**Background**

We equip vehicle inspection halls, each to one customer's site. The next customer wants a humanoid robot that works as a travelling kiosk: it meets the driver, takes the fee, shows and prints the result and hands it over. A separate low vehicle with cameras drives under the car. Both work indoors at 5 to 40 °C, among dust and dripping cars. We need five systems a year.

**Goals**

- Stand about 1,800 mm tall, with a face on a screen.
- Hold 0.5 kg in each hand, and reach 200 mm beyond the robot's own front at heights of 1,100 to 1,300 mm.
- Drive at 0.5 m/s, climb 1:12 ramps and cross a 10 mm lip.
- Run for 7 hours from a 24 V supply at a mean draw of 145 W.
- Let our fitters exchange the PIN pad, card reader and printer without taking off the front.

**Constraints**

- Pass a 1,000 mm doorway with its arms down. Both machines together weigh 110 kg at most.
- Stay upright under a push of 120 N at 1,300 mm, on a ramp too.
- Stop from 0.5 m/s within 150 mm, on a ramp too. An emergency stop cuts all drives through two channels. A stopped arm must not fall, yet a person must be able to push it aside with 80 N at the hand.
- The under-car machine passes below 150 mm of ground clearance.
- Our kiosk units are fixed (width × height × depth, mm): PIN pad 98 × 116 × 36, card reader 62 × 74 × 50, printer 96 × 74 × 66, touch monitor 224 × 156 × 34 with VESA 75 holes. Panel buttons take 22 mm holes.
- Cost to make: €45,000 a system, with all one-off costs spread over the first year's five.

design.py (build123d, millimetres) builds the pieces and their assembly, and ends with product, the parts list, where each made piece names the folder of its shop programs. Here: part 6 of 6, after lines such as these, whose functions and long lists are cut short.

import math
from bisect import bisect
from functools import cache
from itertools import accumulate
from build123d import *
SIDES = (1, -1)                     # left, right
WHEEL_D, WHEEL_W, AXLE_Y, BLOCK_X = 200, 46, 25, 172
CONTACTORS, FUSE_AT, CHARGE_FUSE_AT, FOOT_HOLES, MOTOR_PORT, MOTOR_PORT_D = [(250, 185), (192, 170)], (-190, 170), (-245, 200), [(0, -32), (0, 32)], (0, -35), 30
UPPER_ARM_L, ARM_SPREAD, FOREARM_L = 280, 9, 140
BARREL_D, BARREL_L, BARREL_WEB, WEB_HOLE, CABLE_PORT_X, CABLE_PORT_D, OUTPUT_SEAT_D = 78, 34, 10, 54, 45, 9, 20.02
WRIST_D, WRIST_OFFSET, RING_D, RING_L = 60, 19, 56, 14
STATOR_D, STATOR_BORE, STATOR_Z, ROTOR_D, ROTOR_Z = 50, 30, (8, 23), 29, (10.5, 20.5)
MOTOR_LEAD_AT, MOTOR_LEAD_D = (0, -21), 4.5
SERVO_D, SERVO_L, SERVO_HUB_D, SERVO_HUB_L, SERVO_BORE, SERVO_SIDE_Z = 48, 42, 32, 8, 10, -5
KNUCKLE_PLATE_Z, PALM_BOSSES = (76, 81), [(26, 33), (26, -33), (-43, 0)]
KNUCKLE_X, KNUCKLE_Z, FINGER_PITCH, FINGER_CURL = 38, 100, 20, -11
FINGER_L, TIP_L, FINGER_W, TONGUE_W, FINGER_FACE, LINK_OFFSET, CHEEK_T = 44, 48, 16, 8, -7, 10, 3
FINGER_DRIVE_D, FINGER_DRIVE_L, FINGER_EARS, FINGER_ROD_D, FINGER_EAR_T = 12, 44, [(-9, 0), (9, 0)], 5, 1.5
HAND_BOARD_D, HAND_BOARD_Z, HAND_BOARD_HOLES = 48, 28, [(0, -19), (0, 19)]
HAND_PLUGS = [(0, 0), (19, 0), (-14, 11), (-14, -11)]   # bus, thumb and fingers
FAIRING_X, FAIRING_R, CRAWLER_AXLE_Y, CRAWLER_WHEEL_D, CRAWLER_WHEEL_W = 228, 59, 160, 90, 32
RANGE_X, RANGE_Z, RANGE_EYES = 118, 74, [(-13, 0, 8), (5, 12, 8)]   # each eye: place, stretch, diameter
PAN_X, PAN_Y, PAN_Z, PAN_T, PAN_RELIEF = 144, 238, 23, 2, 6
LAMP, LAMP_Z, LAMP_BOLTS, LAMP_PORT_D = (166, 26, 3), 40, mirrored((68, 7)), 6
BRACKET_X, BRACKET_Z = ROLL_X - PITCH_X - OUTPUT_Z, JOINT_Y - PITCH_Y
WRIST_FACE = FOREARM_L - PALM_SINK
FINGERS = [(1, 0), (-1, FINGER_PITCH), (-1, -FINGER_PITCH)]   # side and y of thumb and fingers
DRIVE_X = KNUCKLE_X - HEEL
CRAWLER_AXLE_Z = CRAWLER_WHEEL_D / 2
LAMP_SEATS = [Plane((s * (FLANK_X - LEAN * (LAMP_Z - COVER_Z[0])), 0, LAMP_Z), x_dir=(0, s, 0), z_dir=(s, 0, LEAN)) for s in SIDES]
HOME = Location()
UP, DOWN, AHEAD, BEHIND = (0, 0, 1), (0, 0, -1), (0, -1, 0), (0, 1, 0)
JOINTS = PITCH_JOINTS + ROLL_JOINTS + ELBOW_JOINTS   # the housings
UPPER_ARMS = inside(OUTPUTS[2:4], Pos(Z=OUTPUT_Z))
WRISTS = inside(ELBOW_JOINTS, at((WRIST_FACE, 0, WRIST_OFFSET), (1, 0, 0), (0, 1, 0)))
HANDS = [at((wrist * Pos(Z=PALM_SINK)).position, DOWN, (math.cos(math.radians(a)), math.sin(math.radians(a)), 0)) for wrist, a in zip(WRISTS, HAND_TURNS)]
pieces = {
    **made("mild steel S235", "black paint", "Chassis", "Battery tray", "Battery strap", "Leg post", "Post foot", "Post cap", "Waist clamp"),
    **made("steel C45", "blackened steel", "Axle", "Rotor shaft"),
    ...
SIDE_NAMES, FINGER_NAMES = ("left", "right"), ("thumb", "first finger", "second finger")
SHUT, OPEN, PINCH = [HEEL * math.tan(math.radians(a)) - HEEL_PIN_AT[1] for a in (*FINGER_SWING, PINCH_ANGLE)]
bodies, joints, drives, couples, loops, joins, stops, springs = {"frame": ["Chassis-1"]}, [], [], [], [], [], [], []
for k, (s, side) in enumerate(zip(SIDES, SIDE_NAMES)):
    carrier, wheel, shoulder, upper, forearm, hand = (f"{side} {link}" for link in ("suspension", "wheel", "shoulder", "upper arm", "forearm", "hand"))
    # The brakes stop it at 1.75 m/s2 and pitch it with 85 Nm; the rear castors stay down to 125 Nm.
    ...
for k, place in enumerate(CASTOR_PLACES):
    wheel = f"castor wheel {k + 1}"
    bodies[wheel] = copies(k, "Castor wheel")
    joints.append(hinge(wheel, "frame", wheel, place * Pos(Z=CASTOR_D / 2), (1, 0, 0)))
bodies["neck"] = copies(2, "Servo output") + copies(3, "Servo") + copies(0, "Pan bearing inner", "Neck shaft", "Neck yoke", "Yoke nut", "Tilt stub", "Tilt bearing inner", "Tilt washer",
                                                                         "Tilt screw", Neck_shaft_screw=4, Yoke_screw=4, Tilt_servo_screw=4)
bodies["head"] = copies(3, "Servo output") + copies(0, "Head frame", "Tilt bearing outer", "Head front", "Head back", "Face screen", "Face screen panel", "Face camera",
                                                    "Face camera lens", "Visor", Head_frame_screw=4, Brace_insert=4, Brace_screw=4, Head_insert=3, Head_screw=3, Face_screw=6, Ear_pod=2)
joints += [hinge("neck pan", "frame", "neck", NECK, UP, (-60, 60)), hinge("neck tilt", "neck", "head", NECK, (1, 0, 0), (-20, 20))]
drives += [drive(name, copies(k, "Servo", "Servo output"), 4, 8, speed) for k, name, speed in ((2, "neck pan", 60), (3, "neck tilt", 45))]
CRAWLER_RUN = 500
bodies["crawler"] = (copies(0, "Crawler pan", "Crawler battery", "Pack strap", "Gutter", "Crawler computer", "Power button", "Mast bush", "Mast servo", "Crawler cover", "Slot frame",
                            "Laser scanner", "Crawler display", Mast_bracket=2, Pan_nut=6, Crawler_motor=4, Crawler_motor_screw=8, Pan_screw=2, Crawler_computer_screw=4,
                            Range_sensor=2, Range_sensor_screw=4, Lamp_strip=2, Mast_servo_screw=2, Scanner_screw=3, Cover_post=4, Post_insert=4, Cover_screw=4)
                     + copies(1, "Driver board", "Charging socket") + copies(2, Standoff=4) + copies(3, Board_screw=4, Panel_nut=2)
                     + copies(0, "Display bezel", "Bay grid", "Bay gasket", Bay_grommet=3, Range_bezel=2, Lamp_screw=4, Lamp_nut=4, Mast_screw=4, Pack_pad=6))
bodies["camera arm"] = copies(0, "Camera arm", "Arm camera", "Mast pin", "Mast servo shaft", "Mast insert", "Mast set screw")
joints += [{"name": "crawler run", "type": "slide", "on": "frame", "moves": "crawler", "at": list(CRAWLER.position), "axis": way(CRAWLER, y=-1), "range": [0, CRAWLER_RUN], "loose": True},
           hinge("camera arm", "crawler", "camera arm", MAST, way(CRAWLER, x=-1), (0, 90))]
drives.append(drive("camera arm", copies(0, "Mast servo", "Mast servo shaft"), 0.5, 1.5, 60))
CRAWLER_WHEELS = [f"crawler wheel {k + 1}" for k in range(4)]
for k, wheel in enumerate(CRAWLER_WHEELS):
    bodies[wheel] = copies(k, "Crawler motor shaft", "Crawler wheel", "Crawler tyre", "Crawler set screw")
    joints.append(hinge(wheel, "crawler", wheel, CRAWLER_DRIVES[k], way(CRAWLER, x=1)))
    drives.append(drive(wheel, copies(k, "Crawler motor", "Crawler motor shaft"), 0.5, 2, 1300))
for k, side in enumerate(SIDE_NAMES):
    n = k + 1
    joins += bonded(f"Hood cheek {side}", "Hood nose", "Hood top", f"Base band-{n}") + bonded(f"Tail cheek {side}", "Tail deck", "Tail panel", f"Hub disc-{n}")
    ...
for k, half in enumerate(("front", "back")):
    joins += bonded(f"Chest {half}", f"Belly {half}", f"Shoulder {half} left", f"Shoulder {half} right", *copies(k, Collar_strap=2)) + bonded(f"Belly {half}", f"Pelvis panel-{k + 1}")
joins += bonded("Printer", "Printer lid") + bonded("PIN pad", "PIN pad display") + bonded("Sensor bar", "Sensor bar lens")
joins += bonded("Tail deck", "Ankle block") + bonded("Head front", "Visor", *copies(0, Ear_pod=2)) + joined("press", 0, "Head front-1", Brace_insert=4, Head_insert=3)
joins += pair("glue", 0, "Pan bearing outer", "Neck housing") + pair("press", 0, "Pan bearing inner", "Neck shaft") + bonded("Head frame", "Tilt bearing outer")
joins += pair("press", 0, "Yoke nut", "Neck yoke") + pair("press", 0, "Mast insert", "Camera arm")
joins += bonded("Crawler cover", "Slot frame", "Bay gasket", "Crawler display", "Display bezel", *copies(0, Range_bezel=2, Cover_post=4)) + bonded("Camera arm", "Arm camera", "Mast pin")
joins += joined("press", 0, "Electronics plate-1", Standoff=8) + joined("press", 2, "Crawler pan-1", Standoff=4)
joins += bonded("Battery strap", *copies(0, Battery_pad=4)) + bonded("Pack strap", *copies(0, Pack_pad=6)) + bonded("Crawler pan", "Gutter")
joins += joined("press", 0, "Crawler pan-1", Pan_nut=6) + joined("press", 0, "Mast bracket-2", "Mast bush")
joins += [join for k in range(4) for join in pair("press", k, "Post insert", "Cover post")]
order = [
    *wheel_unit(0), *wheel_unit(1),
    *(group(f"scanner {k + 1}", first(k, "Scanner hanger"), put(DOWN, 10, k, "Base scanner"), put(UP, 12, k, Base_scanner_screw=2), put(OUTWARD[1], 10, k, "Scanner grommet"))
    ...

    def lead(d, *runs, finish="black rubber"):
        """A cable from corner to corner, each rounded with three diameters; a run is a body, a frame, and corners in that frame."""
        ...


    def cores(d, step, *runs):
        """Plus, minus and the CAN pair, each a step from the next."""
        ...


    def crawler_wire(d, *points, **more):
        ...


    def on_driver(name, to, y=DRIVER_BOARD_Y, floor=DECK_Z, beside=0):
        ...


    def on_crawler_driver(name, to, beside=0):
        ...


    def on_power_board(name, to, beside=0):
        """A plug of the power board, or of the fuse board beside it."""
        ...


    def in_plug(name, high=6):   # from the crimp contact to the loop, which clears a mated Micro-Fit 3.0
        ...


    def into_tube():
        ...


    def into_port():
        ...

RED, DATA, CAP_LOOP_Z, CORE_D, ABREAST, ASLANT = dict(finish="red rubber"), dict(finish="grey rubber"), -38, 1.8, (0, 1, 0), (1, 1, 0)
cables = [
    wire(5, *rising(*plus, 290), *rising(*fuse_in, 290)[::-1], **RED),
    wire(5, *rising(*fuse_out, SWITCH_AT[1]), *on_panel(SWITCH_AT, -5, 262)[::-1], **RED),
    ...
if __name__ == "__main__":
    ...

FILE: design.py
    for k, (s, side) in enumerate(zip(SIDES, SIDE_NAMES)):
        carrier, shoulder, upper, forearm, hand = (f"{side} {link}" for link in ("suspension", "shoulder", "upper arm", "forearm", "hand"))
        pitch, roll, elbow = JOINTS[k::2]
        motor_end, servo_back = AXLE_Y - 23, WRIST_FACE - SERVO_L
        cables += [
            lead(5, ("frame", HOME, *on_driver(f"{side} motor", 207), (7 * s, MOTOR_PORT[1] + 4, 207)),
                 (carrier, HOME, (7 * s, MOTOR_PORT[1] + 4, WHEEL_D / 2), (24 * s, motor_end, WHEEL_D / 2))),
            lead(3, ("frame", HOME, *on_driver(f"{side} encoder", 227), (6 * s, MOTOR_PORT[1] - 6, 227)),
                 (carrier, HOME, (6 * s, MOTOR_PORT[1] - 6, WHEEL_D / 2 - 8), (13 * s, motor_end + 1.4, WHEEL_D / 2 - 8)), **DATA),
            *cores(CORE_D, ABREAST, ("frame", HOME, *on_power_board(f"{side} arm", -2), (70 * s, -2, 1290), (120 * s, -2, 1300)), ("frame", pitch, (*in_plug("bus 1")[1][:2], -55), in_plug("bus 1")[0])),
            *cores(CORE_D, ABREAST, ("frame", pitch, *into_tube()), (shoulder, roll, (BRACKET_X, 0, BRACKET_Z), (CABLE_PORT_X, 0, BRACKET_Z), *into_port()[::-1])),
            *cores(CORE_D, ABREAST, (shoulder, roll, *into_tube()), (upper, UPPER_ARMS[k], (0, 0, 14), (UPPER_ARM_L, 0, 14)), (forearm, elbow, *into_tube()[::-1])),
            # The loops in forearm and palm let the wrist servo and the hand board be plugged before they go in.
            *cores(CORE_D, ASLANT, (forearm, elbow, *into_port(), *((x, y, 10) for x, y in ((CABLE_PORT_X, 0), (CABLE_PORT_X, 20), (58, 20), (58, -20), (71, -20))),
                                    (71, 15, WRIST_OFFSET), (servo_back, 15, WRIST_OFFSET))),
            *cores(1.5, ASLANT, (forearm, WRISTS[k], (-16.5, 0, -SERVO_L), (-16.5, 0, -SERVO_L - 10), (0, 0, -SERVO_L - 10), (0, 0, -SERVO_L)),
                   (hand, HANDS[k], *((x, y, 12) for x, y in ((0, 0), (17, 0), (17, -17), (-17, -17), (-17, 17), (0, 17), (0, 0))), (0, 0, HAND_BOARD_Z - 10))),
        ]
        for body, frame in zip(("frame", shoulder, forearm), (pitch, roll, elbow)):
            x, y = MOTOR_LEAD_AT
            cables += [lead(2.4, (body, frame, (x - 0.9, y, STATOR_Z[0]), (x - 0.9, y, -3), (0, -24, -11), (0, -24, -33), *in_plug("motor")[::-1]), **RED),
                       lead(1.5, (body, frame, (x + 1.2, y, STATOR_Z[0]), (x + 1.2, y, -3), (2.1, -24.6, -10), (2.1, -24.6, -29), (*in_plug("hall")[0][:2], -29), in_plug("hall", 5)[0]), **DATA),
                       lead(1.5, (body, frame, (-10, -15, -6), (-2.1, -24.6, -6), (-2.1, -24.6, -27), (*in_plug("brake")[0][:2], -27), in_plug("brake")[0]))]
        for (t, y), (x, plug_y) in zip(FINGERS, HAND_PLUGS[1:]):
            out, low = t * (DRIVE_X + 5.2), t * (DRIVE_X + 4.8 + 2 * min(t, 0))
            way_in = [(out, y, KNUCKLE_PLATE_Z[0] - FINGER_DRIVE_L), (out, 0.95 * y, 24), (low, 0.8 * y, 17), (x, plug_y, 17), (x, plug_y, HAND_BOARD_Z - 6)]
            cables += [lead(0.9, (hand, HANDS[k], *((a, b + core, c) for a, b, c in way_in)), **colour) for core, colour in ((-1, RED), (0, {}), (1, DATA))]
        motor_x = s * (PAN_X - PAN_T - 72)
        cables += [
            crawler_wire(2.5, *on_crawler_driver(f"{side} motor", 64), (56 * s, 130, 62), (56 * s, CRAWLER_AXLE_Y, CRAWLER_AXLE_Z), (motor_x, CRAWLER_AXLE_Y, CRAWLER_AXLE_Z)),
            crawler_wire(2.5, *on_crawler_driver(f"{side} motor", 58), (108 * s, 40, 58), (108 * s, -70, 50), (58 * s, -130, 66),
                         (56 * s, -CRAWLER_AXLE_Y, CRAWLER_AXLE_Z), (motor_x, -CRAWLER_AXLE_Y, CRAWLER_AXLE_Z)),
            crawler_wire(2, *on_crawler_driver(f"{side} encoder", 54), (62 * s, 135, 54), (62 * s, CRAWLER_AXLE_Y - 8, 52), (motor_x, CRAWLER_AXLE_Y - 8, 52), **DATA),
            crawler_wire(1.5, *on_crawler_driver(f"{side} encoder", 78), (120 * s, 0, 78), (160 * s, 0, 78), (190 * s, 0, LAMP_Z), tuple(LAMP_SEATS[k].origin)),
            crawler_wire(2, *on_crawler_driver("sensors", 84), (105 * s, 70, 86), (105 * s, -140, RANGE_Z), (s * RANGE_X, -205, RANGE_Z), (s * RANGE_X, -PAN_Y, RANGE_Z), **DATA),
        ]

    # ------------------------------------------------------------ the product

    def arm_at(side, pitch=0, roll=0, elbow=0, wrist=0, rods=0):
        angles = {"shoulder pitch": pitch, "shoulder roll": roll, "elbow": elbow, "wrist": wrist, **{f"{name} rod": rods for name in FINGER_NAMES}}
        return {f"{side} {name}": value for name, value in angles.items()}

    def crawler_at(run):
        return {"crawler run": run, **dict.fromkeys(CRAWLER_WHEELS, math.degrees(2 * run / CRAWLER_WHEEL_D))}

    product = {
        "name": "Humanoid vehicle inspection robot with underbody crawler",
        "yearly": 5,
        "pieces": pieces,
        "bodies": bodies,
        "joins": joins,
        "joints": joints,
        "stops": stops,
        "springs": springs,
        "loops": loops,
        "couples": couples,
        "drives": drives,
        "tools": [{"on": f"Palm-{k + 1}", "at": list((hand * Pos(Z=KNUCKLE_Z + FINGER_L + TIP_L - 14)).position), "payload_kg": 0.5} for k, hand in enumerate(HANDS)],
        "rolls": {"along": list(AHEAD), "wheels": [[f"{side} wheel", f"Drive tyre-{k + 1}"] for k, side in enumerate(SIDE_NAMES)]
                  + [[f"castor wheel {k + 1}", f"Castor wheel-{k + 1}"] for k in range(4)]},
        "cables": cables,
        "order": order,
        "show": [
            {"move": {"roll": 200, "neck pan": -35, "neck tilt": 18, "camera arm": 90, **arm_at("right", roll=35), **arm_at("left", roll=30)}, "seconds": 1.8},
            {"move": {**crawler_at(CRAWLER_RUN), "camera arm": 0, **arm_at("right", 65, 35, 0, 60, OPEN), **arm_at("left", 0, 75, 85, 0, OPEN)}, "seconds": 2},
            {"move": {"neck pan": 20, "neck tilt": -5, **arm_at("right", 65, 35, -40, 60, OPEN), **arm_at("left", 0, 75, 35, -80, OPEN)}, "seconds": 1.3},
            {"move": {**crawler_at(0), "neck pan": 0, "neck tilt": 8, **arm_at("right", roll=35), **arm_at("left", 90, 0, -10, -80, PINCH)}, "seconds": 2},
        ],
        "spec": {"grams": 98000,
                 "volts": 24, "watts": 145, "run_hours": 7, "size": [None, None, 1800]},
    }
